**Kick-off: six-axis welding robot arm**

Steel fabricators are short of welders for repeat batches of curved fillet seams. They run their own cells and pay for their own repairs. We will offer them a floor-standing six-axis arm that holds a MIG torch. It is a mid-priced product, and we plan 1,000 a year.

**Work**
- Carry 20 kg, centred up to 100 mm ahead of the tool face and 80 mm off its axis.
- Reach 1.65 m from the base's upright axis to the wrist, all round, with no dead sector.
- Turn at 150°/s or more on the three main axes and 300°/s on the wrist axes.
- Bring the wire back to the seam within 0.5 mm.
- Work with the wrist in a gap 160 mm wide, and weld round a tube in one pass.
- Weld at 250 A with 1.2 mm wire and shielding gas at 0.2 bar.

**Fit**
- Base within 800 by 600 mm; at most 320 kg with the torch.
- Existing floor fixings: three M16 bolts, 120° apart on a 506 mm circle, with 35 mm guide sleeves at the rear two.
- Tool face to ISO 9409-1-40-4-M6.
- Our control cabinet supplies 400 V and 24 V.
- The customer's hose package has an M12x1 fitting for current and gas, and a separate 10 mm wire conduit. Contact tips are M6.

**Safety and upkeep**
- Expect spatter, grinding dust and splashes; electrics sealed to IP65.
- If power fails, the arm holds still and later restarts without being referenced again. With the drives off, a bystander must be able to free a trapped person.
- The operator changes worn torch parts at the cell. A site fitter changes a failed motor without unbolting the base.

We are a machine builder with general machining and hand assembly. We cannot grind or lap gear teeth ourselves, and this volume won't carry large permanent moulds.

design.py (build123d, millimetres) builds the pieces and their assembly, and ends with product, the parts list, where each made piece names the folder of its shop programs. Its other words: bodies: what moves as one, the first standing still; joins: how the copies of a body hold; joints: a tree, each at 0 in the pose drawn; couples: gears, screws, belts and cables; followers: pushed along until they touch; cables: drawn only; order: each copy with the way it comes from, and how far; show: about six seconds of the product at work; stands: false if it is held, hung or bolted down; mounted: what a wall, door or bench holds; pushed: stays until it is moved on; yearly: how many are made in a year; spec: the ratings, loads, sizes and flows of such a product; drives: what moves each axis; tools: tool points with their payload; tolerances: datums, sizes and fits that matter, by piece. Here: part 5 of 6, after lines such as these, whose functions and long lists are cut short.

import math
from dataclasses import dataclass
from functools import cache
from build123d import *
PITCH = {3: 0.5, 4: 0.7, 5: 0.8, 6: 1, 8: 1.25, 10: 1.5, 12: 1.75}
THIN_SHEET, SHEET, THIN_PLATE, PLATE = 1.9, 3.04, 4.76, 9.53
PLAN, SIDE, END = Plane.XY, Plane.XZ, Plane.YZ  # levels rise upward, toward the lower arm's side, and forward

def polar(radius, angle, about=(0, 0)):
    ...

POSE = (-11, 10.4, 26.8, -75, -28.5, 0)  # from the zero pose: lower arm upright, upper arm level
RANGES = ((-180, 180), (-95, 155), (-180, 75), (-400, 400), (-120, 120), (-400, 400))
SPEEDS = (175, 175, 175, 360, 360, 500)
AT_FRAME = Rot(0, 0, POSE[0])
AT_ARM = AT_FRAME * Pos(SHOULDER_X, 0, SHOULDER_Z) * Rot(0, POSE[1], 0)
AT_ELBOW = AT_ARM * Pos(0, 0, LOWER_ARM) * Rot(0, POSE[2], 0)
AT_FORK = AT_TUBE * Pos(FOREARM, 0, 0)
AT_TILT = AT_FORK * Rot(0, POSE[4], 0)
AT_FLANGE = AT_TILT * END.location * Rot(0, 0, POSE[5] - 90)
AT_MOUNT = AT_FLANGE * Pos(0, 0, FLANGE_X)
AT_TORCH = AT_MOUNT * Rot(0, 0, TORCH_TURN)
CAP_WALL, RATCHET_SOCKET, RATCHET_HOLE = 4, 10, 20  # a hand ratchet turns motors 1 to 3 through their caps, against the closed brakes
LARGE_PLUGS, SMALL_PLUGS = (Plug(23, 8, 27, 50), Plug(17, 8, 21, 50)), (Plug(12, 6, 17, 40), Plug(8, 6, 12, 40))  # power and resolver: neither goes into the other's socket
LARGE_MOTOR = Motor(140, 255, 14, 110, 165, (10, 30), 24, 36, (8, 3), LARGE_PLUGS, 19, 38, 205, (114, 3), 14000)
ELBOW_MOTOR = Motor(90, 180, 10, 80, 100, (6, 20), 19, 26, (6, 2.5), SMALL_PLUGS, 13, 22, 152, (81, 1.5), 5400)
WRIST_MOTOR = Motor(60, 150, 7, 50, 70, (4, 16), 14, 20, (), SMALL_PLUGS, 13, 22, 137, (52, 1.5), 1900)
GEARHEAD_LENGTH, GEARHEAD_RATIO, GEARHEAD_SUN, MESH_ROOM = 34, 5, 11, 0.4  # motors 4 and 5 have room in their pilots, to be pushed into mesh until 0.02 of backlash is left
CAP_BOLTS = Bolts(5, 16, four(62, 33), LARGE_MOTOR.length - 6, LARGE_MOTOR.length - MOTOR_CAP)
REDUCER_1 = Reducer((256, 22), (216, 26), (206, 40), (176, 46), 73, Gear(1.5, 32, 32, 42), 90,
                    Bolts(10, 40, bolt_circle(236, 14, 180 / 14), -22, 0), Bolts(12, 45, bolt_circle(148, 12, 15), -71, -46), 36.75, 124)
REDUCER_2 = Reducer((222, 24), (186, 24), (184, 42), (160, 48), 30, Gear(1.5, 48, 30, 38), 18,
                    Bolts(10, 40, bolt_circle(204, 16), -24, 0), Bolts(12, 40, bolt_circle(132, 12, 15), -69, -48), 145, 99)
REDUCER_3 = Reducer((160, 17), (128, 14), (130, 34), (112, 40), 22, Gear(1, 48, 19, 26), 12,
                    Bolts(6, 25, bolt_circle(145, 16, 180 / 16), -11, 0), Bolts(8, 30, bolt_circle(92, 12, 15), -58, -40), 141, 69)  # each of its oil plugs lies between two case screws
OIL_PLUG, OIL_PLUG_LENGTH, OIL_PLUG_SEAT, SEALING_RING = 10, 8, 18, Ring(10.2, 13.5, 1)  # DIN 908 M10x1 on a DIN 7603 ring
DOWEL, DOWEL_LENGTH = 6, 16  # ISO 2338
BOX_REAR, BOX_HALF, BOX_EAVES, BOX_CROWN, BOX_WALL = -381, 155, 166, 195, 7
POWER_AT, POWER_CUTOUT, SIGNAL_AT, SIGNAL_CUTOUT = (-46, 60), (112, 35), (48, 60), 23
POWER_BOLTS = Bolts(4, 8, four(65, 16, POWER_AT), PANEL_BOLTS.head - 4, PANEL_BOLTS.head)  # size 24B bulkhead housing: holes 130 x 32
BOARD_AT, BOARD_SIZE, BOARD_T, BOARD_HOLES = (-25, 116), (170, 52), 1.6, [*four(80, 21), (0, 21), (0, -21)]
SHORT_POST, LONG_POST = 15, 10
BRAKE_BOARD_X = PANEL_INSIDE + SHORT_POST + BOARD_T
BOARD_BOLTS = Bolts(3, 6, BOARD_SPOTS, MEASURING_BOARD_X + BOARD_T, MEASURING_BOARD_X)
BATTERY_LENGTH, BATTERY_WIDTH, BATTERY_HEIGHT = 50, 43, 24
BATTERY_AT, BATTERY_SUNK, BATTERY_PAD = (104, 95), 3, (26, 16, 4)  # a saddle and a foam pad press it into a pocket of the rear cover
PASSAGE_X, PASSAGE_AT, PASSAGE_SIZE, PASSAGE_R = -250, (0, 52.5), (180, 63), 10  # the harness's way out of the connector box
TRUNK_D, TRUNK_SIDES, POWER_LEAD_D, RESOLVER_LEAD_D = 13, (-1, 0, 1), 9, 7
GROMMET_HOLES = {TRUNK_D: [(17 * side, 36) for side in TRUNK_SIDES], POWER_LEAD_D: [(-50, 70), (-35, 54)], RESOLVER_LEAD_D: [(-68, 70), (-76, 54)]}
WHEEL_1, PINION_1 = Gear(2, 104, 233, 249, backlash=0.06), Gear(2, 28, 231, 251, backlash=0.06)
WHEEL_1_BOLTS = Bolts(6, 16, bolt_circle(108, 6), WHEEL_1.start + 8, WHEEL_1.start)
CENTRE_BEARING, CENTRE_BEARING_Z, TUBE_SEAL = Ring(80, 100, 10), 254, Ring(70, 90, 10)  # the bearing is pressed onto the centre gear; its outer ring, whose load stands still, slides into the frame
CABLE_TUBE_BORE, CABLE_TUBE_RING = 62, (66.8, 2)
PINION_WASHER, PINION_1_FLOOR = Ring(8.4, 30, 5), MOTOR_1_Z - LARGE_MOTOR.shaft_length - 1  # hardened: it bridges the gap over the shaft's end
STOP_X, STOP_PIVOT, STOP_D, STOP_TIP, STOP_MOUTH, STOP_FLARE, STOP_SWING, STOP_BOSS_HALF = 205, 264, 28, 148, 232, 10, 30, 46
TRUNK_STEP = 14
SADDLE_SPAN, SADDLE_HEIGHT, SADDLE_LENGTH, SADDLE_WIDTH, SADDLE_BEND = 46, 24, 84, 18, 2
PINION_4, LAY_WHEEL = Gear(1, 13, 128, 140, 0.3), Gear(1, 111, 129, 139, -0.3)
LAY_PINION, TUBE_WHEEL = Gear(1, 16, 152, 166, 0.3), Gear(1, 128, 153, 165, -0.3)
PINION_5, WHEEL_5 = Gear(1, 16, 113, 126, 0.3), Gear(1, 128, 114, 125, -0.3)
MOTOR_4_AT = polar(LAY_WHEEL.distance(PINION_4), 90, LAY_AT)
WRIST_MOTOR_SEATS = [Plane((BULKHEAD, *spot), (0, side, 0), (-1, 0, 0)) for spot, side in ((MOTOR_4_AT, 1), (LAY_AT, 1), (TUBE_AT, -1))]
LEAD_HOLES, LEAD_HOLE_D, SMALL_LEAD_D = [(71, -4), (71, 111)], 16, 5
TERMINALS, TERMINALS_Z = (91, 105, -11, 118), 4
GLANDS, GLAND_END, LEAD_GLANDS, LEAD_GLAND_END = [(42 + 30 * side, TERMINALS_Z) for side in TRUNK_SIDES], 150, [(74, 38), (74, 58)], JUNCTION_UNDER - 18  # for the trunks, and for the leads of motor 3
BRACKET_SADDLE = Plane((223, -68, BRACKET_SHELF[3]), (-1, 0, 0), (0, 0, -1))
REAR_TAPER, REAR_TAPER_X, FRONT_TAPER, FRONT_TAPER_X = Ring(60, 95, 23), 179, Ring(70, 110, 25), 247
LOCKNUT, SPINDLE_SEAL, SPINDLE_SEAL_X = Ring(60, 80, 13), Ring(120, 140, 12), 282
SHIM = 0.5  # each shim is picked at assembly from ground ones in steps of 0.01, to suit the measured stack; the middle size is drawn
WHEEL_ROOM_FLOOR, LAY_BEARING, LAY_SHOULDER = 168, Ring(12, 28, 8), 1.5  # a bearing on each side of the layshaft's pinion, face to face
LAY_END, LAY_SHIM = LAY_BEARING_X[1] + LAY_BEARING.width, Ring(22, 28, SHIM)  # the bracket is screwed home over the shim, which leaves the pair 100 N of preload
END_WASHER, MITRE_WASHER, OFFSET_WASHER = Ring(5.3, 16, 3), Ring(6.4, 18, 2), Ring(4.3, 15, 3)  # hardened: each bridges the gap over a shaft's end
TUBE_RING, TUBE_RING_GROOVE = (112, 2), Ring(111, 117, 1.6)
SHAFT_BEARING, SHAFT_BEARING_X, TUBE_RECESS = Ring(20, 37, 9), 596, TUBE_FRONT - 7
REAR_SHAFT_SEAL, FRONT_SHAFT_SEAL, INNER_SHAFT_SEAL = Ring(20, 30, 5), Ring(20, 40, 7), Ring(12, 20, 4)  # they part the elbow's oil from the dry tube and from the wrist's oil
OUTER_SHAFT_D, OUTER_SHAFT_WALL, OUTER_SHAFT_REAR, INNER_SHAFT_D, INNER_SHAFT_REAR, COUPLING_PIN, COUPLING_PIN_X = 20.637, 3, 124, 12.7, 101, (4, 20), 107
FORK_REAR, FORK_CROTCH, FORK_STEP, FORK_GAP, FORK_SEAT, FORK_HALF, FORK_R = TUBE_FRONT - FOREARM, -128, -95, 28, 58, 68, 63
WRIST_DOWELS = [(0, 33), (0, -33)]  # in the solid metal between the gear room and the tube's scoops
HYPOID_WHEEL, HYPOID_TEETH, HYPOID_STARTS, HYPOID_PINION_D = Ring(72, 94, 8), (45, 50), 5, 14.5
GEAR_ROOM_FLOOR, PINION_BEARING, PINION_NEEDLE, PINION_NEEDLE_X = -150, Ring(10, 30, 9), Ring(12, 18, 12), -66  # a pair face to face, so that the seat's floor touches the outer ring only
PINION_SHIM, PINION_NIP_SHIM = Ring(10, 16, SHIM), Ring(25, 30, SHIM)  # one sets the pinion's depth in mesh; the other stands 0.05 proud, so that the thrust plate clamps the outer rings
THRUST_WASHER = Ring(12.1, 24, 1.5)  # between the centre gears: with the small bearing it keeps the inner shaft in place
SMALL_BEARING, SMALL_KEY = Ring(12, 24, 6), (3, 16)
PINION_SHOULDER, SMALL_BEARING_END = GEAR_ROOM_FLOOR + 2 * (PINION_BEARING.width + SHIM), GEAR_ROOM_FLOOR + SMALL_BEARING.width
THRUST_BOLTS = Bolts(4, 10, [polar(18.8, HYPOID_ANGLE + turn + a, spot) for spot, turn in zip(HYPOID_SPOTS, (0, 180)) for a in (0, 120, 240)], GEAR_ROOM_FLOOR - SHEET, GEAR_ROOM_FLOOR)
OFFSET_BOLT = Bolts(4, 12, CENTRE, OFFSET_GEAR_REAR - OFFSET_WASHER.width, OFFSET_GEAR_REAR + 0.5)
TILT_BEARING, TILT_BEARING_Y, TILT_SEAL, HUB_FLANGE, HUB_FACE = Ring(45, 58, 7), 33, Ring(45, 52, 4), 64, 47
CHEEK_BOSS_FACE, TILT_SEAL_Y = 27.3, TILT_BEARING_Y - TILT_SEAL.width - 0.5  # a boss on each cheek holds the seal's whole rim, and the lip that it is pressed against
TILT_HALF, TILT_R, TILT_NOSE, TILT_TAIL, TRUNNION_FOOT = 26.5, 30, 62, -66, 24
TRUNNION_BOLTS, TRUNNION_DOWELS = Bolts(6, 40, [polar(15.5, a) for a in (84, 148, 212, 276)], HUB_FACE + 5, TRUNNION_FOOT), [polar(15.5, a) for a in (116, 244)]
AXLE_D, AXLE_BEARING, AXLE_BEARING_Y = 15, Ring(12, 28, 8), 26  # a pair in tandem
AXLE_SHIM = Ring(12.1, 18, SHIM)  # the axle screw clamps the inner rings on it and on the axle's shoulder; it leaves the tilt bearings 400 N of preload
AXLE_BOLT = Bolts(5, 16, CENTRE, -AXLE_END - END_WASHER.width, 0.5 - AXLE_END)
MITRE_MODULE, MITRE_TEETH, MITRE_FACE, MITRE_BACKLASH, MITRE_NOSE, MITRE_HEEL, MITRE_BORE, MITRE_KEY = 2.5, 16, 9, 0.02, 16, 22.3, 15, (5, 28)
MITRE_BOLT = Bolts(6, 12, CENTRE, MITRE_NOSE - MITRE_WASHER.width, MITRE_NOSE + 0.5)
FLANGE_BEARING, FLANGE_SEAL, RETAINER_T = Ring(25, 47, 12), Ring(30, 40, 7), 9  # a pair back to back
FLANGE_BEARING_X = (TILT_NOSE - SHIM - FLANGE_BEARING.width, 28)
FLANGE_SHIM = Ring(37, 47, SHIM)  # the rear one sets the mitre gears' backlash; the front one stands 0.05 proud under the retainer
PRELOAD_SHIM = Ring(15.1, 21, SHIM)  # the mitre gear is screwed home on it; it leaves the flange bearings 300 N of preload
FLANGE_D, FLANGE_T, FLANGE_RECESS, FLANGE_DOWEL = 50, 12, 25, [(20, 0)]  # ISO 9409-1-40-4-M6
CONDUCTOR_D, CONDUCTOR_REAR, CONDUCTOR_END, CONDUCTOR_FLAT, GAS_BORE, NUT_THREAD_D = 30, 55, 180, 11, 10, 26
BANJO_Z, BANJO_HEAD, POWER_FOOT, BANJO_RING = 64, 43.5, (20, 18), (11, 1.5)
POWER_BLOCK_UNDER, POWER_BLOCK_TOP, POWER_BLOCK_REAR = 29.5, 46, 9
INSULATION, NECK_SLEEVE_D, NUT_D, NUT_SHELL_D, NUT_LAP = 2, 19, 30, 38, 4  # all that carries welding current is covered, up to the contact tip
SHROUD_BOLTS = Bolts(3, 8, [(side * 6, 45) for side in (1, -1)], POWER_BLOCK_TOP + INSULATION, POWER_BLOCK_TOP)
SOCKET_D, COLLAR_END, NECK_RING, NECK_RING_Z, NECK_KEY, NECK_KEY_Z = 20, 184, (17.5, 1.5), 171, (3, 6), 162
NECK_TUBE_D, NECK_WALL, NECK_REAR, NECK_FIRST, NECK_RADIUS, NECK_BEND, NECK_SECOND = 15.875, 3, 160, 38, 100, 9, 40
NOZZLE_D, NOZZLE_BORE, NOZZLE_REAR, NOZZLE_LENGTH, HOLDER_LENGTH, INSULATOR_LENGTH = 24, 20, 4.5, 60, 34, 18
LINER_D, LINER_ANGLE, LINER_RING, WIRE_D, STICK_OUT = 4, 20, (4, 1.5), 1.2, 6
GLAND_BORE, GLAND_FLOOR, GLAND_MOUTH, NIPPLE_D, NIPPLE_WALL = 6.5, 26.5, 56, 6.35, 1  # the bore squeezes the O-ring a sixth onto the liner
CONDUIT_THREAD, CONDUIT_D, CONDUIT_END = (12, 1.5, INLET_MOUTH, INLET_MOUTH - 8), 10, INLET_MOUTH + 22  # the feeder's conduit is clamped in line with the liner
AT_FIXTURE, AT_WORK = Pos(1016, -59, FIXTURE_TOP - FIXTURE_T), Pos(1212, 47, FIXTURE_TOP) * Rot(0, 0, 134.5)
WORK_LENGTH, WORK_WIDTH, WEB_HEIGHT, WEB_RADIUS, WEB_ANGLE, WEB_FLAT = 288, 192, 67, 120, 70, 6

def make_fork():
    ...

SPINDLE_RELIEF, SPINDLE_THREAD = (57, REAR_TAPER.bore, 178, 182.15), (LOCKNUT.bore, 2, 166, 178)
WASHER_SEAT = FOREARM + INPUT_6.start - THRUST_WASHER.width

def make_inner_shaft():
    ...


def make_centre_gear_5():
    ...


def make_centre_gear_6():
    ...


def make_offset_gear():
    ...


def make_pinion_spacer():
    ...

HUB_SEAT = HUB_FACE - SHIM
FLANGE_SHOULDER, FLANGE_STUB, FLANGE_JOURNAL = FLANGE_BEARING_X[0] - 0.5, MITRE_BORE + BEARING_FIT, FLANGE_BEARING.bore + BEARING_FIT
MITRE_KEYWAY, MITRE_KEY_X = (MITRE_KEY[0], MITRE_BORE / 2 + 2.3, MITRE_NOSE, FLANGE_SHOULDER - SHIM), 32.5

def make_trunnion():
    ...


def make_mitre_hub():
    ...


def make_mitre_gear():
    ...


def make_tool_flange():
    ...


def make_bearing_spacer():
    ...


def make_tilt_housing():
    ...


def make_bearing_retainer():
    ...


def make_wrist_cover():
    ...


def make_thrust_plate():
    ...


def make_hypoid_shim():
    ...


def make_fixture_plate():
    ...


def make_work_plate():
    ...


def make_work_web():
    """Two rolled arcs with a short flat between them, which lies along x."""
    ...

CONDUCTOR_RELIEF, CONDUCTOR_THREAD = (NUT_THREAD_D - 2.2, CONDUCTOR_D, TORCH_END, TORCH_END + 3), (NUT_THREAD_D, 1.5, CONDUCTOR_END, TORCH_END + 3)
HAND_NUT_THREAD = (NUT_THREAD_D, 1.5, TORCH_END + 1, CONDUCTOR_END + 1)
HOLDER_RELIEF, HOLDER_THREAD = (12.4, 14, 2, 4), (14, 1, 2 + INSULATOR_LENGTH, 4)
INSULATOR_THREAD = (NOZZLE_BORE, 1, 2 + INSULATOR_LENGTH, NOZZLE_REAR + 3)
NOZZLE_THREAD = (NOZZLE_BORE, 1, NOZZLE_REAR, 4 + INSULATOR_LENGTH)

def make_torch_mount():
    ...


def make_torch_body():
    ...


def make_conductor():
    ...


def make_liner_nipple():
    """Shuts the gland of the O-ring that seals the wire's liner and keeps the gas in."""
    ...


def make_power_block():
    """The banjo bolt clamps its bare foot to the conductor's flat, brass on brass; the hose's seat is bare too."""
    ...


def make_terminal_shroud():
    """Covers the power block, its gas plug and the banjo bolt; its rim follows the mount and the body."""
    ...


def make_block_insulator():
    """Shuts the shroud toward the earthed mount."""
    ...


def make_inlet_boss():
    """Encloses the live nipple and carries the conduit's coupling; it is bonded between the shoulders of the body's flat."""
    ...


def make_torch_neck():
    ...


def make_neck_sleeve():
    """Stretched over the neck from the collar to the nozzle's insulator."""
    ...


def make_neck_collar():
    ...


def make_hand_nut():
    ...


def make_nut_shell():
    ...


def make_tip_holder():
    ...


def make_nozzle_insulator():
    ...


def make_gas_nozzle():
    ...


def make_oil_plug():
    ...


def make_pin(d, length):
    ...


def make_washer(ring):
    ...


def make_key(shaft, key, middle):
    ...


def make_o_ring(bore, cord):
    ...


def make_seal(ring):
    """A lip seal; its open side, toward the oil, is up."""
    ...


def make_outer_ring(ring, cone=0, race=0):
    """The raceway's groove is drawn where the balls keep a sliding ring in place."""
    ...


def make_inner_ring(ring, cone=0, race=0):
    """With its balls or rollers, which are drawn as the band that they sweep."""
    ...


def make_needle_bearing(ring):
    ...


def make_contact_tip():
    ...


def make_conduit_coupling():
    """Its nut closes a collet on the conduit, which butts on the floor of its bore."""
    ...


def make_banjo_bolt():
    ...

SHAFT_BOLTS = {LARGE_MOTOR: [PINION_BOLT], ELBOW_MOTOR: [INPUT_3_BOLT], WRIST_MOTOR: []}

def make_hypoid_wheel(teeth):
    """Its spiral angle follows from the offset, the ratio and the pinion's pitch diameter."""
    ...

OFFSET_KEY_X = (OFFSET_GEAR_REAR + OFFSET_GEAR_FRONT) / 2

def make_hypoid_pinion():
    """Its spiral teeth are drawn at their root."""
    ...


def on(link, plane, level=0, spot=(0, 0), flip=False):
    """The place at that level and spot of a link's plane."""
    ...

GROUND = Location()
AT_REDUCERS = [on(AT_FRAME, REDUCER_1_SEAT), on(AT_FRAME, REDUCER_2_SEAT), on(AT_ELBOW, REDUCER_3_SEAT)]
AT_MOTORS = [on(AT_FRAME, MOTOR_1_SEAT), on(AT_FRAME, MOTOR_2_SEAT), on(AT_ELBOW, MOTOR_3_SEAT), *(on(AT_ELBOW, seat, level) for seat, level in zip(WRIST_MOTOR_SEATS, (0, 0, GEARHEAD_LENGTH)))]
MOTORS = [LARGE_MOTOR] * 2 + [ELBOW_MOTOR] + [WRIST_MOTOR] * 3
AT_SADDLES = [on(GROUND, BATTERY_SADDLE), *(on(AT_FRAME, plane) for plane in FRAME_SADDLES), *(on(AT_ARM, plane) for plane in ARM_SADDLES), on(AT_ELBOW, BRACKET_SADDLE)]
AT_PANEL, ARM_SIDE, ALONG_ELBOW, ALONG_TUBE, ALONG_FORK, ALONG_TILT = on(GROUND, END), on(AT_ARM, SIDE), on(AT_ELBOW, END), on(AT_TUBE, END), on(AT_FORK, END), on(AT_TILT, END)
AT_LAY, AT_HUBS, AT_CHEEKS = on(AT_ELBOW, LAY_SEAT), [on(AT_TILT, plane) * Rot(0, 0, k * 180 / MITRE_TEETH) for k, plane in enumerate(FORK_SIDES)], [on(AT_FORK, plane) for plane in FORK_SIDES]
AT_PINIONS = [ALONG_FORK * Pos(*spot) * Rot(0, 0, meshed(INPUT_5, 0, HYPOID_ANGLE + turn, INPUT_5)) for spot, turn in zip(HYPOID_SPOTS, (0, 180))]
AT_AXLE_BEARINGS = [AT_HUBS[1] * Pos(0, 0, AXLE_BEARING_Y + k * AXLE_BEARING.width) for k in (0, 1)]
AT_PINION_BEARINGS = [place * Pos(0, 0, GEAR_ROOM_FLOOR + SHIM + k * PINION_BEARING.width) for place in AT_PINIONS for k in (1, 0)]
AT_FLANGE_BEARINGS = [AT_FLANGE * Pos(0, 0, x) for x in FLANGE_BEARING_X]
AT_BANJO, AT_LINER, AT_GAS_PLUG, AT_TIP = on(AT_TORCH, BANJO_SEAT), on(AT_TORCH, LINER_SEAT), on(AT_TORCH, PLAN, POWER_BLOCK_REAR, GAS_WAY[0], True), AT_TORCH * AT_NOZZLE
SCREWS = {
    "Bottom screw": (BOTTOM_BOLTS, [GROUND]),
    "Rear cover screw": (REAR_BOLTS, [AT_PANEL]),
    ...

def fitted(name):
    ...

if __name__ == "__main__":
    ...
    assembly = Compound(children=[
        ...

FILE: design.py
        on(ALONG_TUBE, END, -COUPLING_PIN[1] / 2, (0, COUPLING_PIN_X)) * make_pin(*COUPLING_PIN),  # Coupling pin-1
        ALONG_TUBE * make_inner_shaft(),  # Inner shaft-1
        ALONG_FORK * make_centre_gear_5(),  # Centre gear 5-1
        ALONG_TUBE * Pos(0, 0, WASHER_SEAT) * make_washer(THRUST_WASHER),  # Thrust washer-1
        ALONG_FORK * make_centre_gear_6(),  # Centre gear 6-1

        AT_FORK * make_fork(),  # Fork-1
        *fitted("Fork screw"),  # Fork screw
        *[ALONG_FORK * Pos(*spot, FORK_REAR - DOWEL_LENGTH / 2) * make_pin(DOWEL, DOWEL_LENGTH) for spot in WRIST_DOWELS],  # Fork dowel
        ALONG_FORK * Pos(0, 0, THRUST_BOLTS.head) * make_thrust_plate(),  # Thrust plate-1
        *fitted("Thrust plate screw"),  # Thrust plate screw
        *[place * make_pinion_spacer() for place in AT_PINIONS],  # Pinion spacer
        AT_PINIONS[0] * make_offset_gear(),  # Offset gear-1
        on(AT_PINIONS[1], PLAN, 2 * OFFSET_KEY_X, flip=True) * make_offset_gear(),  # Offset gear-2
        *[place * make_key(PINION_BEARING.bore, SMALL_KEY, OFFSET_KEY_X) for place in AT_PINIONS],  # Offset gear key
        *[place * Pos(0, 0, OFFSET_BOLT.head) * make_washer(OFFSET_WASHER) for place in AT_PINIONS],  # Offset gear washer
        *fitted("Offset gear screw"),  # Offset gear screw
        *[place * make_inner_ring(PINION_BEARING) for place in AT_PINION_BEARINGS],  # Pinion bearing inner
        *[place * make_outer_ring(PINION_BEARING) for place in AT_PINION_BEARINGS],  # Pinion bearing outer
        *[place * Pos(0, 0, PINION_SHOULDER - SHIM) * make_washer(PINION_SHIM) for place in AT_PINIONS],  # Pinion shim
        *[place * Pos(0, 0, GEAR_ROOM_FLOOR) * make_washer(PINION_NIP_SHIM) for place in AT_PINIONS],  # Pinion nip shim
        *[place * Pos(0, 0, PINION_NEEDLE_X) * make_needle_bearing(PINION_NEEDLE) for place in AT_PINIONS],  # Pinion needle bearing
        AT_PINIONS[0] * make_hypoid_pinion(),  # Hypoid pinion 5-1
        AT_PINIONS[1] * make_hypoid_pinion(),  # Hypoid pinion 6-1
        AT_HUBS[0] * make_hypoid_wheel(HYPOID_TEETH[0]),  # Hypoid wheel 5-1
        AT_HUBS[1] * make_hypoid_wheel(HYPOID_TEETH[1]),  # Hypoid wheel 6-1
        *[place * Pos(0, 0, HUB_SEAT) * make_hypoid_shim() for place in AT_HUBS],  # Hypoid shim
        *fitted("Hypoid screw"),  # Hypoid screw
        *[place * Pos(0, 0, TILT_BEARING_Y) * make_inner_ring(TILT_BEARING) for place in AT_CHEEKS],  # Tilt bearing inner
        *[place * Pos(0, 0, TILT_BEARING_Y) * make_outer_ring(TILT_BEARING) for place in AT_CHEEKS],  # Tilt bearing outer
        *[place * Pos(0, 0, TILT_SEAL_Y) * make_seal(TILT_SEAL) for place in AT_CHEEKS],  # Wrist seal
        on(AT_TILT, SIDE, TILT_HALF, flip=True) * make_seal(TILT_SEAL),  # Wrist seal-3
        *[place * make_wrist_cover() for place in AT_CHEEKS],  # Wrist cover
        *fitted("Wrist cover screw"),  # Wrist cover screw
        AT_TILT * make_tilt_housing(),  # Tilt housing-1
        AT_HUBS[0] * make_trunnion(),  # Trunnion-1
        *fitted("Trunnion screw"),  # Trunnion screw
        *[AT_HUBS[0] * Pos(*spot, TRUNNION_FOOT - DOWEL_LENGTH / 2) * make_pin(DOWEL, DOWEL_LENGTH) for spot in TRUNNION_DOWELS],  # Trunnion dowel
        AT_HUBS[1] * make_mitre_hub(),  # Mitre hub-1
        ALONG_FORK * Pos(0, 0, GEAR_ROOM_FLOOR) * make_inner_ring(SMALL_BEARING),  # Small bearing inner-1
        ALONG_FORK * Pos(0, 0, GEAR_ROOM_FLOOR) * make_outer_ring(SMALL_BEARING),  # Small bearing outer-1
        AT_HUBS[1] * Pos(0, 0, AXLE_BEARING_Y - SHIM) * make_washer(AXLE_SHIM),  # Axle shim-1
        *[place * make_inner_ring(AXLE_BEARING) for place in AT_AXLE_BEARINGS],  # Axle bearing inner
        *[place * make_outer_ring(AXLE_BEARING) for place in AT_AXLE_BEARINGS],  # Axle bearing outer
        AT_HUBS[0] * Pos(0, 0, AXLE_BOLT.head) * make_washer(END_WASHER),  # End washer-1
        *fitted("Axle screw"),  # Axle screw
        AT_FLANGE * make_mitre_gear(),  # Mitre gear-1
        AT_FLANGE * make_key(FLANGE_STUB, MITRE_KEY, MITRE_KEY_X),  # Mitre gear key-1
        AT_FLANGE * Pos(0, 0, MITRE_BOLT.head) * make_washer(MITRE_WASHER),  # Mitre gear washer-1
        *fitted("Mitre gear screw"),  # Mitre gear screw
        *[place * make_inner_ring(FLANGE_BEARING) for place in AT_FLANGE_BEARINGS],  # Flange bearing inner
        *[place * make_outer_ring(FLANGE_BEARING) for place in AT_FLANGE_BEARINGS],  # Flange bearing outer
        AT_FLANGE * make_bearing_spacer(),  # Bearing spacer-1
        *[AT_FLANGE * Pos(0, 0, x - SHIM) * make_washer(FLANGE_SHIM) for x in (TILT_NOSE, FLANGE_BEARING_X[1])],  # Flange shim
        AT_FLANGE * Pos(0, 0, FLANGE_SHOULDER - SHIM) * make_washer(PRELOAD_SHIM),  # Flange preload shim-1
        ALONG_TILT * make_bearing_retainer(),  # Bearing retainer-1
        *fitted("Retainer screw"),  # Retainer screw
        on(AT_TILT, END, TILT_NOSE + RETAINER_T, flip=True) * make_seal(FLANGE_SEAL),  # Flange seal-1
        AT_FLANGE * make_tool_flange(),  # Tool flange-1

        AT_MOUNT * Pos(*FLANGE_DOWEL[0], -DOWEL_LENGTH / 2) * make_pin(DOWEL, DOWEL_LENGTH),  # Tool dowel-1
        AT_MOUNT * make_torch_mount(),  # Torch mount-1
        *fitted("Tool screw"),  # Tool screw
        *fitted("Torch lock screw"),  # Torch lock screw
        AT_TORCH * make_torch_body(),  # Torch body-1
        AT_TORCH * make_conductor(),  # Conductor-1
        AT_TORCH * make_power_block(),  # Power block-1
        AT_BANJO * make_banjo_bolt(),  # Banjo bolt-1
        AT_BANJO * Pos(0, 0, CONDUCTOR_FLAT - 0.4 * BANJO_RING[1]) * make_o_ring(*BANJO_RING),  # Banjo O-ring-1
        AT_GAS_PLUG * Pos(0, 0, SEALING_RING.width) * make_oil_plug(),  # Gas plug-1
        on(AT_TORCH, END, POWER_BLOCK_UNDER - INSULATION) * make_block_insulator(),  # Block insulator-1
        AT_TORCH * make_terminal_shroud(),  # Terminal shroud-1
        *fitted("Shroud screw"),  # Shroud screw
        AT_LINER * Pos(0, 0, GLAND_FLOOR + 0.2) * make_o_ring(*LINER_RING),  # Liner O-ring-1
        AT_LINER * make_liner_nipple(),  # Liner nipple-1
        AT_TORCH * make_inlet_boss(),  # Inlet boss-1
        AT_LINER * make_conduit_coupling(),  # Conduit coupling-1
        on(AT_TORCH, END, 0.7 - CONDUCTOR_D / 2, (0, NECK_KEY_Z)) * make_pin(*NECK_KEY),  # Neck pin-1
        AT_TORCH * Pos(0, 0, NECK_RING_Z) * make_o_ring(*NECK_RING),  # Neck O-ring-1
        AT_TORCH * make_torch_neck(),  # Torch neck-1
        AT_TORCH * make_neck_collar(),  # Neck collar-1
        AT_TORCH * make_hand_nut(),  # Hand nut-1
        AT_TORCH * make_nut_shell(),  # Nut shell-1
        AT_TORCH * make_neck_sleeve(),  # Neck sleeve-1
        AT_TIP * make_tip_holder(),  # Tip holder-1
        AT_TIP * make_contact_tip(),  # Contact tip-1
        AT_TIP * make_nozzle_insulator(),  # Nozzle insulator-1
        AT_TIP * make_gas_nozzle(),  # Gas nozzle-1

        AT_FIXTURE * make_fixture_plate(),  # Fixture plate-1
        AT_WORK * make_work_plate(),  # Work plate-1
        AT_WORK * Pos(0, 0, THIN_PLATE) * Rot(0, 0, -WEB_ANGLE / 2) * Pos(0, 0, WEB_HEIGHT) * Rot(-90, 0, 0) * make_work_web(),  # Work web-1
    ])


# ================================================================ product: pieces
def copies(*names, n=1):
    return [f"{name}-{k}" for name in names for k in ([n] if isinstance(n, int) else n)]


def screws(*names, sets=None):
    return [f"{name}-{(s - 1) * len(SCREWS[name][0].spots) + k + 1}" for name in names for s in sets or range(1, len(SCREWS[name][1]) + 1) for k in range(len(SCREWS[name][0].spots))]


def point(place, *local):
    return [round(v, 4) for v in (place * Pos(*local or (0, 0, 0))).position]


def way(place, *local):
    return [round(v, 7) for v in ((place * Pos(*local or (0, 0, 1))).position - place.position).normalized()]


def made(material, finish, *names, **more):
    return {name: {"folder": name.lower().replace(" ", "_"), "material": material, "finish": finish, **more} for name in names}


def bought(name, material, finish, grams, **more):
    return {"bought": name, "material": material, "finish": finish, "grams": round(grams, 1), **more}


def thread(male, d, pitch, start, end, plane=PLAN):
    return {"male": male, "d": d, "pitch": pitch, "from": point(plane.location, 0, 0, start), "to": point(plane.location, 0, 0, end)}


def servo(name, motor, rating, brake=0):
    """The brake's torque is given where a ratchet has to slip it."""
    ratchet = f", brake {brake} N m, hexagon socket {RATCHET_SOCKET} in the shaft's rear end" if brake else ""
    sold_as, large = f"AC servo motor {rating}, 400 V, with 24 V brake and resolver{ratchet}", motor is LARGE_MOTOR
    in_shaft = [hole for bolt in SHAFT_BOLTS[motor] for hole in bolt.threads()]
    barrels = [thread(True, plug.thread, 1, -plug.barrel, 0, Plane(socket)) for plug, socket in zip(motor.plugs, motor.sockets)]
    parts = [("case", "aluminium", WHITE, 0.25, [*CAP_BOLTS.threads(), *barrels] * large), ("stator", "steel", "copper", 0.38, []), ("rotor", "steel", "steel", 0.24, in_shaft),
             ("brake", "steel", "blackened steel", 0.08, []), ("resolver", "steel", "steel", 0.02, []), ("cap", "aluminium", WHITE, 0.03, [])]
    return {f"{name} {part}": bought(sold_as, material, finish, share * motor.grams, threads=threads) for part, material, finish, share, threads in parts}


def reducer_parts(k, reducer, kind, case, carrier, gear, gear_threads=()):
    sold_as = f"cycloidal reducer {kind}, {reducer.ratio} to 1"
    return {f"Reducer {k} case": bought(sold_as, "steel", WHITE, case), f"Reducer {k} carrier": bought(sold_as, "steel", "steel", carrier, threads=reducer.carrier_bolts.threads()),
            f"Reducer {k} input gear": bought(sold_as, "steel", "steel", gear, threads=list(gear_threads)), f"Case {k} O-ring": o_ring(*reducer.o_rings[0]), f"Carrier {k} O-ring": o_ring(*reducer.o_rings[1])}


def bearing(name, kind, ring, grams):
    return {f"{name} {part}": bought(f"{kind}, {ring.bore} x {ring.outside} x {ring.width}", "bearing steel 100Cr6", "steel", share * grams) for part, share in (("inner", 0.6), ("outer", 0.4))}


def seal(ring, grams):
    return bought(f"lip seal {ring.bore} x {ring.outside} x {ring.width}, FKM", "rubber FKM", "black rubber", grams)


def o_ring(bore, cord):
    return {"bought": f"ORING {bore:g}x{cord:g}"}


WHITE, TORCH_BLACK = "#e4e2e2 paint", "#463c46 plastic"
GEAR_STEEL, CAST_ALLOY, BAR_ALLOY, BRASS = "case-hardening steel 16MnCr5", "aluminium A356", "aluminium 6061-T6", "brass C360"
PIECES = {
    **made("cast iron", WHITE, "Base"), **made("ductile iron", WHITE, "Frame", "Lower arm"),
    **made(CAST_ALLOY, WHITE, "Elbow housing", "Nose", "Motor cover", "Arm tube", "Fork"),
    **made(BAR_ALLOY, WHITE, "Wrist cover"), **made("aluminium 5052-H32", WHITE, "Rear cover", "Button guard"),
    **made("ductile iron", WHITE, "Tilt housing"), **made("steel C45", WHITE, "Bearing retainer"),
    **made("steel DC01", WHITE, "Bottom plate", "Shoulder cover", "Cable guard"), **made("steel DC01", "zinc steel", "Cable saddle", "Damper plate", "Elbow damper plate"),
    **made("mild steel S235", WHITE, "Connector plate", "Harness bracket"), **made("structural steel S355", "steel", "Thrust plate"), **made("steel DC01", "steel", "Hypoid shim"),
    **made("rubber NBR", "black rubber", "Bottom gasket", "Rear gasket", "Plate gasket", "Cover gasket", "Junction gasket", "Harness grommet", "Saddle liner", "Damper"), **made("rubber NBR", "#d2cfcf rubber", "Elbow damper", "Stop sleeve"),
    **made("steel C45", "steel", "Cable tube", "Pinion spacer", "Bearing spacer", "Layshaft bracket", "Outer shaft", "Inner shaft"), **made("alloy steel 42CrMo4", "zinc steel", "Stop pin"),
    **made("alloy steel 42CrMo4", "steel", "Spindle", "Coupling", "Trunnion", "Tool flange"),
    **made(GEAR_STEEL, "steel", "Wheel 1", "Pinion 1", "Pinion 4", "Layshaft wheel", "Layshaft", "Tube wheel", "Pinion 5", "Wheel 5", "Centre gear 5", "Centre gear 6", "Offset gear", "Mitre hub", "Mitre gear"),
    **made(BAR_ALLOY, "#6f6a3c paint", "Torch mount"), **made("phenolic laminate", TORCH_BLACK, "Torch body", "Inlet boss", "Nut shell", "Block insulator"), **made("bakelite", TORCH_BLACK, "Terminal shroud"),
    **made(BRASS, "brass", "Power block", "Neck collar", "Liner nipple"),
    **made(BRASS, "brass", "Conductor", threads=[thread(True, *CONDUCTOR_THREAD)]), **made(BRASS, "brass", "Hand nut", threads=[thread(False, *HAND_NUT_THREAD)]),
    **made(BRASS, "brass", "Tip holder", threads=[thread(True, *HOLDER_THREAD)]),
    "Nozzle insulator": bought("MIG nozzle insulator, ceramic, M14x1 in M20x1", "alumina ceramic", TORCH_BLACK, 12, threads=[thread(False, *HOLDER_THREAD), thread(True, *INSULATOR_THREAD)]),

    "Neck sleeve": bought("insulating sleeve 16 x 1.5, silicone on glass braid, 260 C, 4 kV", "silicone", "#4a4444 rubber", 9),
    "Conduit coupling": bought("insulating collet coupling M12x1.5 for a 10 mm wire conduit", "PA6-GF30", "black plastic", 6, threads=[thread(True, *CONDUIT_THREAD)]),
    **made("copper", "copper", "Torch neck"), **made("copper", "#4a4444 paint", "Gas nozzle", threads=[thread(False, *NOZZLE_THREAD)]),  # a ceramic coat against spatter
    **made("FR4", "green plastic", "Brake board", "Measuring board"),
    "Fixture plate": bought("perforated welding table top, 770 x 770 x 25", "steel", "#c4b2a6 paint", 82000, prop=True),  # it lies on a bench
    "Work plate": bought("workpiece: plate", "steel", "zinc steel", 2070, prop=True), "Work web": bought("workpiece: curved web", "steel", "steel", 480, prop=True),
    **{name: {"bought": f"ISO4762 M{bolts.size}x{bolts.length}"} for name, (bolts, _) in SCREWS.items() if bolts is not SHROUD_BOLTS},
    "Shroud screw": bought(f"insulating socket screw M{SHROUD_BOLTS.size} x {SHROUD_BOLTS.length}, polyamide", "PA6-GF30", "black plastic", 0.2, threads=[thread(True, SHROUD_BOLTS.size, PITCH[SHROUD_BOLTS.size], 0, -SHROUD_BOLTS.length)]),
    **{name: {"bought": f"ISO2338 {DOWEL}x{DOWEL_LENGTH}"} for name in ("Nose dowel", "Fork dowel", "Tool dowel")}, "Trunnion dowel": bought(f"hardened dowel pin ISO 8734 {DOWEL} x {DOWEL_LENGTH}", "bearing steel 100Cr6", "steel", 3.5),
    **{name: {"bought": f"ISO2338 {d}x{length}"} for name, (d, length) in (("Coupling pin", COUPLING_PIN), ("Neck pin", NECK_KEY))}, "Earth terminal": bought("crimp ring terminal M6, for 2.5 mm2", "copper", "nickel", 1.8),
    **servo("Main motor", LARGE_MOTOR, "2.5 kW, 9 N m", 18), **servo("Elbow motor", ELBOW_MOTOR, "1.1 kW, 3.6 N m", 7), **servo("Wrist motor", WRIST_MOTOR, "0.4 kW, 1.3 N m"),
    **reducer_parts(1, REDUCER_1, "120C, hollow, 1176 N m, tilting moment 3920 N m", 8000, 10300, 1200, WHEEL_1_BOLTS.threads(WHEEL_1.start - 9)),
    **reducer_parts(2, REDUCER_2, "125N, 1225 N m", 5200, 8400, 300), **reducer_parts(3, REDUCER_3, "42N, 412 N m", 2300, 3850, 150),
    **{f"Hypoid {part} {k}": bought(f"lapped hypoid reducer set, {HYPOID_STARTS} and {teeth} teeth", GEAR_STEEL, "steel", grams, threads=threads)
       for k, teeth in zip((5, 6), HYPOID_TEETH) for part, grams, threads in (("wheel", 280, []), ("pinion", 110, OFFSET_BOLT.threads()))},
    **{f"Gearhead {part}": bought(f"planetary gearbox for direct mounting, 60 mm flange, {GEARHEAD_RATIO} to 1, 10 N m, 8 arcmin", "steel", "steel", grams) for part, grams in (("case", 420), ("carrier", 240), ("sun", 40))},
    **bearing("Centre bearing", "ball bearing 61816", CENTRE_BEARING, 150), **bearing("Layshaft bearing", "angular-contact ball bearing 7001", LAY_BEARING, 22),
    **bearing("Rear taper bearing", "taper roller bearing 32012", REAR_TAPER, 590), **bearing("Front taper bearing", "taper roller bearing 32014", FRONT_TAPER, 840),
    **bearing("Shaft bearing", "sealed ball bearing 61904-2RS", SHAFT_BEARING, 37), **bearing("Pinion bearing", "angular-contact ball bearing 7200 B, of a pair matched face to face (DF)", PINION_BEARING, 30),
    **bearing("Tilt bearing", "angular-contact ball bearing 71809", TILT_BEARING, 39), **bearing("Small bearing", "ball bearing 61901", SMALL_BEARING, 11),
    **bearing("Flange bearing", "angular-contact ball bearing 7005", FLANGE_BEARING, 75), **bearing("Axle bearing", "angular-contact ball bearing 7001", AXLE_BEARING, 22),
    **{f"{name} shim": bought(f"ground shim washer {round(ring.bore)} x {ring.outside} x {ring.width}", "steel", "steel", 0.0031 * (ring.outside ** 2 - ring.bore ** 2))
       for name, ring in (("Layshaft", LAY_SHIM), ("Pinion", PINION_SHIM), ("Pinion nip", PINION_NIP_SHIM), ("Axle", AXLE_SHIM), ("Flange", FLANGE_SHIM), ("Flange preload", PRELOAD_SHIM))},
    "Thrust washer": bought("plain thrust washer 12 x 24 x 1.5, PTFE-lined", "bronze", "bronze", 3.8),
    "Pinion needle bearing": bought("drawn cup needle bearing HK1212, 12 x 18 x 12", "steel", "steel", 9),
    "Cable tube seal": seal(TUBE_SEAL, 30), "Spindle seal": seal(SPINDLE_SEAL, 70), "Wrist seal": seal(TILT_SEAL, 2.5), "Flange seal": seal(FLANGE_SEAL, 5),
    "Rear shaft seal": seal(REAR_SHAFT_SEAL, 3), "Front shaft seal": seal(FRONT_SHAFT_SEAL, 10), "Inner shaft seal": seal(INNER_SHAFT_SEAL, 1.5),
    "Cable tube O-ring": o_ring(*CABLE_TUBE_RING), "Main flange O-ring": o_ring(*LARGE_MOTOR.o_ring), "Elbow flange O-ring": o_ring(*ELBOW_MOTOR.o_ring), "Bulkhead O-ring": o_ring(*WRIST_MOTOR.o_ring),
    "Arm tube O-ring": o_ring(*TUBE_RING), **{f"{name} O-ring": {**o_ring(*ring), "material": "rubber FKM"} for name, ring in (("Banjo", BANJO_RING), ("Liner", LINER_RING), ("Neck", NECK_RING))},
    "Locknut": bought("slotted locknut with locking insert KMK12, M60x2", "steel", "steel", 180, threads=[thread(False, *SPINDLE_THREAD[:2], 0, LOCKNUT.width)]),
    **{f"{name} washer": bought(f"shaft end washer {ring.bore} x {ring.outside} x {ring.width}, hardened to 45 HRC", "steel C45", "blackened steel", 0.0062 * ring.width * (ring.outside ** 2 - ring.bore ** 2))
       for name, ring in (("Pinion", PINION_WASHER), ("Offset gear", OFFSET_WASHER), ("End", END_WASHER), ("Mitre gear", MITRE_WASHER))},
    "Offset gear key": bought("parallel key DIN 6885 A 3 x 3 x 16", "steel C45", "steel", 1.1), "Mitre gear key": bought("parallel key DIN 6885 A 5 x 5 x 28", "steel C45", "steel", 5.3),
    **{name: bought("screw plug DIN908 M10x1, steel, hexagon socket 5", "steel", finish, 7.3, threads=[thread(True, OIL_PLUG, 1, 0, -OIL_PLUG_LENGTH)])
       for name, finish in (("Oil plug", "zinc steel"), ("Gas plug", "blackened steel"))},
    "Sealing ring": bought("flat sealing ring DIN 7603 10 x 13.5 x 1, copper, for M10", "copper", "copper", 0.5),
    "Drain fitting": bought("push-in fitting M10x1 with coated thread, for 10 mm hose, hexagon socket 6", "brass", "nickel", 18, threads=[thread(True, OIL_PLUG, 1, 0, -OIL_PLUG_LENGTH)]),
    "Drain hose": bought("oil-resistant polyurethane hose 10 x 1.25", "TPU", "black plastic", 8, flexible=True),
    "Ratchet plug": bought(f"push-in sealing plug for a {RATCHET_HOLE} mm hole, IP67", "rubber NBR", "black rubber", 4),
    "Core hole cap": bought("blanking cap for a 50 mm hole", "LDPE", "white plastic", 7), "Button boot": bought("push-in button boot with plunger, for an 8 mm hole", "rubber NBR", "black rubber", 0.9),
    **{name: bought(f"hexagon standoff M3 x {length}, male-female", "brass", "brass", 0.2 * length, threads=[thread(True, 3, 0.5, 0, -stud), thread(False, 3, 0.5, length, length - 7)])
       for name, length, stud in (("Plate post", SHORT_POST, 4), ("Board post", LONG_POST, 6))},
    "Power socket": bought("heavy-duty connector, size 24B bulkhead housing, 36 pins and earth, 500 V 16 A", "aluminium", "grey paint", 320),
    "Signal socket": bought("round flange connector, 8 pins, 60 V 5 A", "zinc", "nickel", 60), "Battery": bought("lithium battery pack 3.6 V 7.2 Ah, primary, with fuse", "PVC", "blue plastic", 75),
    "Battery pad": bought("self-adhesive foam pad 26 x 16 x 4", "EPDM foam", "black rubber", 0.3),
    "Junction box": bought("flanged terminal box, IP67, with three M20 and two M12 cable glands and coded plug-in terminals, 500 V 16 A", "aluminium", WHITE, 560),
    **{f"Large {use} plug": bought(f"keyed round {use} plug M{plug.thread} with a hand-tightened coupling ring, {rating}", "zinc", "black plastic", grams, threads=[thread(False, plug.thread, 1, 0, -plug.barrel)])
       for plug, use, rating, grams in zip(LARGE_PLUGS, ("power", "resolver"), ("630 V 30 A", "60 V 3 A"), (110, 60))},
    **{f"Small {use} plug": bought(f"keyed round push-pull {use} plug M{plug.thread}, {rating}", "zinc", "black plastic", grams)
       for plug, use, rating, grams in zip(SMALL_PLUGS, ("power", "resolver"), ("630 V 12 A", "30 V 1.5 A"), (25, 12))},
    "Contact tip": bought("MIG contact tip M6, for 1.2 mm wire", "copper", "copper", 12, threads=[thread(True, 6, 1, HOLDER_LENGTH, HOLDER_LENGTH - 7)]),
    "Banjo bolt": bought("banjo bolt M10x1", "brass", "blackened steel", 26, threads=[thread(True, 10, 1, 17, 1)]),
}

# ================================================================ product: what moves
STATOR_PARTS = ("case", "stator", "brake", "resolver", "cap")


def stator(name, n):
    return copies(*(f"{name} {part}" for part in STATOR_PARTS), n=n)


BODIES = {
    "base": copies("Base"),
    "frame": [*copies("Frame", "Reducer 1 case", "Case 1 O-ring", "Centre bearing outer", "Cable tube seal", "Reducer 2 case", "Case 2 O-ring"), *stator("Main motor", (1, 2)),
              *copies("Main flange O-ring", "Large power plug", "Large resolver plug", "Ratchet plug", n=(1, 2)), *copies("Saddle liner", "Oil plug", "Sealing ring", n=range(1, 5)), *copies("Cable saddle", n=(2, 3)), *screws("Saddle screw", sets=(2, 3)),
              *screws("Case 1 screw", "Case 2 screw", "Stop pin screw", "End cap screw", "Main flange screw")],
    "stop pin": copies("Stop pin", "Stop sleeve"),
    "centre gear": [*copies("Reducer 1 input gear", "Wheel 1", "Centre bearing inner"), *screws("Wheel 1 screw")],
    "rotor 1": copies("Main motor rotor", "Pinion 1", "Pinion washer", "Pinion screw"),
    "rotor 2": ["Main motor rotor-2", *copies("Reducer 2 input gear", "Input 2 screw")],
    "lower arm": [*copies("Lower arm", "Reducer 2 carrier", "Carrier 2 O-ring", "Reducer 3 carrier", "Carrier 3 O-ring", "Shoulder cover", "Cable guard"), *copies("Core hole cap", "Damper", "Damper plate", n=(1, 2)),
                  *copies("Earth terminal", "Earth screw", n=3), *screws("Damper screw"), *copies("Cable saddle", n=(4, 5)), *copies("Saddle liner", n=range(5, 9)), *screws("Saddle screw", sets=(4, 5)),
                  *screws("Carrier 2 screw", "Carrier 3 screw", "Shoulder cover screw", "Guard screw")],
    "elbow": [*copies("Elbow housing", "Nose", "Motor cover", "Cover gasket", "Junction gasket", "Junction box", "Harness bracket", "Reducer 3 case", "Case 3 O-ring", "Elbow flange O-ring", "Rear taper bearing outer",
                      "Front taper bearing outer", "Spindle seal", "Gearhead case", "Layshaft bracket", "Layshaft shim"), *stator("Elbow motor", 1), *stator("Wrist motor", (1, 2, 3)),
              *copies("Bulkhead O-ring", "Small power plug", "Small resolver plug", n=range(1, 5)), "Ratchet plug-3", *copies("Saddle liner", n=(9, 10)),
              *copies("Nose dowel", "Layshaft bearing outer", n=(1, 2)), *copies("Oil plug", "Sealing ring", n=range(5, 9)), *copies("Elbow damper", "Elbow damper plate", n=(1, 2)), *screws("Elbow damper screw"), "Cable saddle-6",
              *screws("Saddle screw", sets=[6]), *screws("Case 3 screw", "Elbow flange screw", "Nose screw", "Layshaft bracket screw", "Cover screw", "Junction box screw", "Bracket screw", "Bulkhead screw", "Gearhead screw")],
    "rotor 3": copies("Elbow motor rotor", "Reducer 3 input gear", "Input 3 screw"),
    "rotor 4": copies("Wrist motor rotor", "Pinion 4"),
    "layshaft": [*copies("Layshaft", "Layshaft wheel"), *copies("Layshaft bearing inner", n=(1, 2))],
    "forearm": [*copies("Arm tube", "Spindle", "Tube wheel", "Locknut", "Rear taper bearing inner", "Front taper bearing inner", "Arm tube O-ring", "Fork", "Thrust plate", "Small bearing outer"),
                *copies("Rear shaft seal", "Front shaft seal"), *copies("Shaft bearing outer", "Fork dowel", "Pinion nip shim", "Pinion needle bearing", "Tilt bearing outer", "Wrist seal", "Wrist cover", n=(1, 2)), *copies("Pinion bearing outer", n=range(1, 5)),
                *copies("Oil plug", "Sealing ring", n=(9, 10)), *screws("Tube wheel screw", "Arm tube screw", "Fork screw", "Thrust plate screw", "Wrist cover screw")],
    "rotor 5": ["Wrist motor rotor-2", "Pinion 5-1"],
    "outer shaft": [*copies("Outer shaft", "Wheel 5", "Centre gear 5"), *copies("Shaft bearing inner", "Inner shaft seal", n=(1, 2))],
    "inner shaft": copies("Inner shaft", "Coupling", "Coupling pin", "Centre gear 6", "Small bearing inner", "Thrust washer", "Gearhead carrier"),
    "rotor 6": ["Wrist motor rotor-3", "Gearhead sun-1"],
    **{f"hypoid pinion {k + 4}": [f"Hypoid pinion {k + 4}-1", *copies("Pinion shim", "Pinion spacer", "Offset gear", "Offset gear key", "Offset gear washer", "Offset gear screw", n=k), *copies("Pinion bearing inner", n=(2 * k - 1, 2 * k))] for k in (1, 2)},
    "tilt housing": [*copies("Tilt housing", "Trunnion", "Hypoid wheel 5", "Hypoid shim", "Tilt bearing inner", "Axle shim", "End washer", "Axle screw", "Bearing spacer", "Bearing retainer", "Flange seal"), "Wrist seal-3",
                     *copies("Trunnion dowel", "Axle bearing inner", "Flange bearing outer", "Flange shim", n=(1, 2)), *screws("Hypoid screw", sets=[1]), *screws("Trunnion screw", "Retainer screw")],
    "mitre hub": [*copies("Mitre hub", "Hypoid wheel 6"), *copies("Hypoid shim", "Tilt bearing inner", n=2), *copies("Axle bearing outer", n=(1, 2)), *screws("Hypoid screw", sets=[2])],
    "flange": [*copies("Tool flange", "Mitre gear", "Mitre gear key", "Mitre gear screw", "Tool dowel", "Torch mount", "Torch lock screw", "Torch body", "Conductor", "Power block", "Banjo bolt", "Torch neck",
                       "Neck collar", "Hand nut", "Tip holder", "Contact tip", "Nozzle insulator", "Gas nozzle", "Banjo O-ring", "Gas plug", "Liner O-ring", "Liner nipple", "Neck pin", "Neck O-ring", "Flange preload shim",
                       "Neck sleeve", "Nut shell", "Terminal shroud", "Block insulator", "Inlet boss", "Conduit coupling"),
               *copies("Sealing ring", n=(12, 13)), "Mitre gear washer-1", *copies("Flange bearing inner", n=(1, 2)), *screws("Tool screw", "Shroud screw")],
}
PRESSED = {
    "Frame-1": copies("Cable tube seal"), "Reducer 1 input gear-1": copies("Centre bearing inner"),
    "Base-1": copies("Harness grommet"), "Drain hose-1": copies("Drain fitting", n=(1, 2)), "Lower arm-1": copies("Core hole cap", n=(1, 2)),
    "Nose-1": copies("Spindle seal", "Rear taper bearing outer", "Front taper bearing outer"), "Elbow housing-1": copies("Nose dowel", n=(1, 2)),
    "Wrist motor rotor-1": copies("Pinion 4"), "Wrist motor rotor-2": copies("Pinion 5"), "Wrist motor rotor-3": copies("Gearhead sun"), "Gearhead carrier-1": copies("Coupling"),
    "Tube wheel-1": copies("Rear shaft seal"), "Wheel 5-1": copies("Inner shaft seal", n=(1, 2)),
    "Layshaft-1": [*copies("Layshaft wheel"), *copies("Layshaft bearing inner", n=(1, 2))], "Spindle-1": copies("Front taper bearing inner", "Shaft bearing outer"),
    "Outer shaft-1": [*copies("Wheel 5", "Centre gear 5"), *copies("Shaft bearing inner", n=(1, 2))], "Inner shaft-1": copies("Centre gear 6", "Coupling pin"), "Arm tube-1": ["Shaft bearing outer-2", "Front shaft seal-1"],
    "Fork-1": [*copies("Fork dowel", "Pinion needle bearing", "Wrist seal", "Tilt bearing outer", n=(1, 2)), *copies("Pinion bearing outer", n=range(1, 5)), "Small bearing outer-1"],
    "Tilt housing-1": ["Wrist seal-3", *copies("Trunnion dowel", n=(1, 2))], "Bearing retainer-1": copies("Flange seal"), "Trunnion-1": ["Tilt bearing inner-1", *copies("Trunnion dowel", "Axle bearing inner", n=(1, 2))],
    "Mitre hub-1": ["Tilt bearing inner-2", *copies("Axle bearing outer", n=(1, 2))], "Tool flange-1": copies("Mitre gear", "Flange bearing inner"), "Torch mount-1": copies("Tool dowel"), "Conductor-1": copies("Neck pin"),
}
JOINS = [*([piece, seat, "press"] for seat, pieces in PRESSED.items() for piece in pieces), *([boot, "Connector plate-1", "snap"] for boot in copies("Button boot", n=range(1, 5))),
         *([f"Ratchet plug-{k}", cap, "snap"] for k, cap in enumerate(("Main motor cap-1", "Main motor cap-2", "Elbow motor cap-1"), 1)),
         ["Neck collar-1", "Torch neck-1", "solder"], ["Tip holder-1", "Torch neck-1", "solder"],  # silver-brazed with a flame
         ["Conductor-1", "Torch body-1", "glue"], ["Inlet boss-1", "Torch body-1", "glue"], ["Nut shell-1", "Hand nut-1", "glue"], ["Block insulator-1", "Power block-1", "glue"],
         ["Stop sleeve-1", "Stop pin-1", "glue"], ["Battery pad-1", "Cable saddle-1", "glue"],
         *([f"{name}-{k}", f"{name} plate-{k}", "glue"] for name in ("Damper", "Elbow damper") for k in (1, 2)),
         ["Work plate-1", "Fixture plate-1", "rests"], ["Work web-1", "Work plate-1", "weld"]]  # only tacked until the robot welds the seam


def hinge(name, on_body, place, moves=None, **more):
    return {"name": name, "type": "hinge", "on": on_body, "moves": moves or name, "at": point(place), "axis": way(place), **more}


LINKS = ("base", "frame", "lower arm", "elbow", "forearm", "tilt housing", "flange")
AT_AXES = (GROUND, AT_REDUCERS[1], AT_REDUCERS[2], ALONG_TUBE, AT_HUBS[0], AT_FLANGE)
JOINTS = [*(hinge(f"axis {k + 1}", LINKS[k], AT_AXES[k], LINKS[k + 1], range=[round(end - POSE[k], 1) for end in RANGES[k]]) for k in range(6)),
          hinge("stop pin", "frame", on(AT_FRAME, END, STOP_X, (0, STOP_PIVOT)), range=[-STOP_SWING, STOP_SWING], holds_by="load"),  # it hangs by its weight until the base's ridge swings it
          hinge("centre gear", "frame", AT_REDUCERS[0]), hinge("rotor 1", "frame", AT_MOTORS[0]), hinge("rotor 2", "frame", AT_MOTORS[1]), hinge("rotor 3", "elbow", AT_MOTORS[2]),
          hinge("layshaft", "elbow", AT_LAY), hinge("rotor 4", "elbow", ALONG_ELBOW * Pos(*MOTOR_4_AT)),
          hinge("hypoid pinion 5", "forearm", AT_PINIONS[0]), hinge("outer shaft", "forearm", ALONG_TUBE), hinge("rotor 5", "layshaft", AT_LAY),
          hinge("mitre hub", "tilt housing", AT_HUBS[1]), hinge("hypoid pinion 6", "forearm", AT_PINIONS[1]), hinge("inner shaft", "forearm", ALONG_TUBE), hinge("rotor 6", "elbow", ALONG_TUBE)]


def couple(follows, drive, ratio, *between, **more):
    return {"follows": follows, "drive": drive, "ratio": ratio, "between": list(between), **more}


COUPLES = [
    couple("centre gear", "axis 1", REDUCER_1.ratio, "Reducer 1 input gear-1", "Reducer 1 carrier-1", unit=True), couple("rotor 1", "centre gear", -WHEEL_1.teeth / PINION_1.teeth, "Pinion 1-1", "Wheel 1-1"),
    couple("rotor 2", "axis 2", REDUCER_2.ratio, "Reducer 2 input gear-1", "Reducer 2 carrier-1", unit=True),
    couple("rotor 3", "axis 3", -REDUCER_3.ratio, "Reducer 3 input gear-1", "Reducer 3 carrier-1", unit=True),
    couple("layshaft", "axis 4", -TUBE_WHEEL.teeth / LAY_PINION.teeth, "Layshaft-1", "Tube wheel-1"), couple("rotor 4", "layshaft", -LAY_WHEEL.teeth / PINION_4.teeth, "Pinion 4-1", "Layshaft wheel-1"),
    couple("hypoid pinion 5", "axis 5", HYPOID_TEETH[0] / HYPOID_STARTS, "Hypoid pinion 5-1", "Hypoid wheel 5-1", unit=True),
    couple("outer shaft", "hypoid pinion 5", -1, "Centre gear 5-1", "Offset gear-1"), couple("rotor 5", "outer shaft", -WHEEL_5.teeth / PINION_5.teeth, "Pinion 5-1", "Wheel 5-1"),
    couple("mitre hub", "axis 6", -1, "Mitre hub-1", "Mitre gear-1"), couple("hypoid pinion 6", "mitre hub", HYPOID_TEETH[1] / HYPOID_STARTS, "Hypoid pinion 6-1", "Hypoid wheel 6-1", unit=True),
    couple("inner shaft", "hypoid pinion 6", -1, "Centre gear 6-1", "Offset gear-2"), couple("rotor 6", "inner shaft", GEARHEAD_RATIO, "Gearhead sun-1", "Gearhead carrier-1", unit=True)]
# Motor 6 also turns with axes 4 and 5; the controller works that out and keeps the sum under 6000 rpm, at which the inner shaft has a quarter of its whirling speed
DRIVES = [{"joint": f"axis {k + 1}", "by": copies(f"{motor} motor stator", f"{motor} motor rotor", n=n), "rated": rated, "peak": peak, "speed": SPEEDS[k], "brake": True, **({"with": "axis 4"} if k > 3 else {})}
          for k, (motor, n, rated, peak) in enumerate([("Main", 1, 980, 2450), ("Main", 2, 1100, 3000), ("Elbow", 1, 410, 1030), ("Wrist", 1, 65, 100), ("Wrist", 2, 55, 90), ("Wrist", 3, 25, 36)])]


# ================================================================ product: harness
def cable(d, *corners, finish="black rubber"):
    """A cable round corners (body, point), each bent as widely as the straights beside it allow."""
    points = [Vector(corner[1]) for corner in corners]
    legs = [b - a for a, b in zip(points, points[1:])]
    shares = [0, *(math.tan(math.radians(a.get_angle(b)) / 2) for a, b in zip(legs, legs[1:])), 0]
    radii = [leg.length / max(a + b, 1e-6) for leg, a, b in zip(legs, shares, shares[1:])]
    marks = [(corners[0][0], points[0], legs[0].normalized())]
    for k in range(1, len(points)):
        reach = shares[k] * min(radii[k - 1:k + 1])
        for side, leg in zip((-1, 1), legs[k - 1:k + 1]):
            spot = points[k] + leg.normalized() * side * reach
            if (spot - marks[-1][1]).length > 1:
                marks.append((corners[k][0], spot, leg.normalized()))
    return {"d": d, "finish": finish, "through": [[body, [round(v, 2) for v in spot], [round(v, 4) for v in heading]] for body, spot, heading in marks]}


def via(body, place, *spots):
    return [(body, point(place, *spot)) for spot in spots]


def plugged(body, k, socket, reach):
    """The last straight of a lead, into a motor's plug."""
    x, y, mouth = MOTORS[k].sockets[socket]
    return via(body, AT_MOTORS[k], *((x, y, mouth - MOTORS[k].plugs[socket].length - back) for back in (reach, 0)))


def trunk(side, start):
    """From the connector plate up through axis 1, round the frame and up the lower arm to the terminal box. Five saddles grip it; between them it hangs
    in a free loop of 400 at the shoulder and one of 500 at the elbow, which bend on 3.7 and 5 diameters at the ends of their joints' ranges."""
    step, lift, hole = side * TRUNK_STEP, SADDLE_HEIGHT / 2, GROMMET_HOLES[TRUNK_D][side + 1]

    def own(first, last):
        """Between the two outer trunks' values."""
        return tuple(map(own, first, last)) if isinstance(first, tuple) else (first + last + side * (last - first)) / 2

    def gripped(body, n, across, before, after):
        """Straight through a saddle's liner, from the corner before it to the corner after it."""
        straight = math.copysign(SADDLE_WIDTH / 2 + 1, after)
        return via(body, AT_SADDLES[n], *((across, along, lift) for along in (before, -straight, straight, after)))

    return cable(TRUNK_D, *via("base", GROUND, *start, (PASSAGE_X - 24, *hole), (PASSAGE_X + 77, *hole), (12, step, 28), (12, step, 110)),
                 *via("frame", AT_FRAME, (12, step, 285), (12, step, own(376, 345)), own((22, 193, 368), (34, 164, 348))), *gripped("frame", 1, -step, own(82, 111), -42),
                 *via("frame", AT_FRAME, *((*polar(radius - step / 2, angle), z - step) for radius, angle, z in ((196, 160, 214), (186, 187, 208), (176, 217, 214), (194, 248, 238)))),
                 *gripped("frame", 2, step, -38, own(34, 46)), *via("frame", AT_FRAME, own((154, -298, 397), (185, -292, 395)), own((158, -335, 474), (178, -305, 466))),
                 *gripped("lower arm", 3, step, own(-69, -53), 57), *via("lower arm", AT_ARM, (step - 12, -171, 250), (step - 12, -171, 365), (step - 18, -212, 407)),
                 *gripped("lower arm", 4, step, own(-47, -38), own(39, 31)), *via("elbow", AT_ELBOW, own((126, -290, 16), (149, -296, 1)), own((205, -329, 135), (234, -356, 134))),
                 *gripped("elbow", 5, -step, own(-28, -34), 21.5), *via("elbow", AT_ELBOW, *((x, *GLANDS[side + 1]) for x in (BRACKET_SADDLE.origin.X + step, GLAND_END, TERMINALS[1]))))


def wrist_lead(k, socket, hole, aside, *over):
    """From the terminal strip up through a lead hole, beside its middle, to the level of the motor's socket or round corners."""
    x, y = (a + b for a, b in zip(LEAD_HOLES[hole], aside))
    level = WRIST_MOTOR_SEATS[k - 3].from_local_coords(WRIST_MOTOR.sockets[socket]).Z
    return cable(SMALL_LEAD_D, *via("elbow", AT_ELBOW, *((along, y, TERMINALS_Z + aside[0]) for along in (TERMINALS[0], x)), (x, y, 58), *(over or [(x, y, level)])), *plugged("elbow", k, socket, 25))


SOCKET_X, BOARD_PLUG_X, RESOLVER_ROW = POWER_BOLTS.face + 20, BOARD_BOLTS.head + 6, BOARD_AT[1] + 17
NECK_CORNER = NECK_REAR + NECK_FIRST + NECK_RADIUS * math.tan(math.radians(NECK_BEND / 2))
# Supply, from the controller's cabinet, which also holds the fuses, the six drivers, the stop circuit and the two contactors that cut them:
#   400 V, three phases a motor, on the power socket (16 A a pin): motors 1 and 2 take 5.5 A (15 at peak), motor 3 2.5 A (7.5), motors 4 to 6 1 A (3).
#   24 V 4 A for the brakes, on the power socket: through the brake board, whose four buttons release the brakes of motors 1, 4, 5 and 6, then with each motor's power lead.
#   24 V 0.3 A and the serial link, on the signal socket: to the measuring board, which feeds and reads the six resolvers; on the 3.6 V battery it goes on reading them and counting turns.
#   Earth: from the power socket to a screw each in the base and the rear cover, with the first power trunk to a screw in the lower arm, and with each power lead to its motor.
# Motors 1 and 2 have a power and a resolver lead each; three trunks reach the terminal box, where the leads of motors 3 to 6 begin:
#   two power trunks, 12 x 0.75 mm2, each with the phases and brakes of two motors and earth, and the signal trunk, with twelve screened pairs of 0.14 mm2 for the four resolvers.
# The welding set's hose package brings 250 A and the gas to the power block's M12x1 port and the wire, in its liner, to the conduit coupling
CABLES = [
    *(trunk(side, [(x, y, POWER_AT[1]) for x in (SOCKET_X, -335)]) for side, y in ((-1, -21), (0, -6))),
    trunk(1, [(BOARD_PLUG_X, 10, RESOLVER_ROW), (-324, 10, RESOLVER_ROW)]),
    *(cable(d, *via("base", GROUND, start, (-335, *start[1:]), *((PASSAGE_X + along, *GROMMET_HOLES[d][k]) for along in (-38, 52)), (-130, y, z), (x, y, z), (x, y, 110)),
            *via("frame", AT_FRAME, (x, y, 285), (x, y, rise), over), *plugged("frame", k, socket, reach))
      for d, k, socket, start, x, y, z, rise, over, reach in (
          (POWER_LEAD_D, 0, 0, (SOCKET_X, -50, POWER_AT[1] + 8), -18, 7, 70, 340, (-50, 95, 365), 125), (RESOLVER_LEAD_D, 0, 1, (BOARD_PLUG_X, -70, RESOLVER_ROW), -18, -7, 70, 365, (-50, 92, 415), 75),
          (POWER_LEAD_D, 1, 0, (SOCKET_X, -35, POWER_AT[1] - 6), -6, 16, 54, 318, (-8, 84, 445), 40), (RESOLVER_LEAD_D, 1, 1, (BOARD_PLUG_X, -87, RESOLVER_ROW), -6, -16, 54, 305, (-6, 52, 410), 60))),
    *(cable(SMALL_LEAD_D, *via("elbow", AT_ELBOW, (TERMINALS[0], y, TERMINALS_Z), (x, y, TERMINALS_Z), (x, y, LEAD_GLAND_END), (x, y, -ELBOW_MOTOR.sockets[0][0])), *plugged("elbow", 2, socket, 82 - y))
      for socket, (x, y) in enumerate(LEAD_GLANDS)),
    wrist_lead(3, 0, 1, (-3, 3)), wrist_lead(3, 1, 1, (2.5, 3)), wrist_lead(4, 0, 1, (-3, -3)), wrist_lead(4, 1, 1, (2.5, -3)),
    wrist_lead(5, 0, 0, (1, -3.5), (72, -7.5, 77), (56, -38, 80), (44, -48, 92)), wrist_lead(5, 1, 0, (-3, 2), (68, -2, 76), (22, -40, 82), (-4, -54, 118)),
    cable(6, *via("base", GROUND, (SOCKET_X, *SIGNAL_AT), (-328, *SIGNAL_AT), (-328, 42, 104), (BOARD_PLUG_X, 42, 104))),
    *(cable(5, *via("base", GROUND, (SOCKET_X, y, 53), (-345, y, 53), (-345, y, 84), (BRAKE_BOARD_X - 8, y, 84), (BRAKE_BOARD_X - 8, y, 99))) for y in (-95, 5)),  # the brake board's supply and outputs
    *(cable(2, *via("base", GROUND, (BOX_REAR + 9, BATTERY_AT[0] - BATTERY_LENGTH / 2, z), (BOX_REAR + 9, 68, z), (-338, 68, z), (-338, 42, z + 24), (BOARD_PLUG_X, 42, z + 24)), finish=f"{colour} plastic")
      for z, colour in ((101, "black"), (104, "red"))),
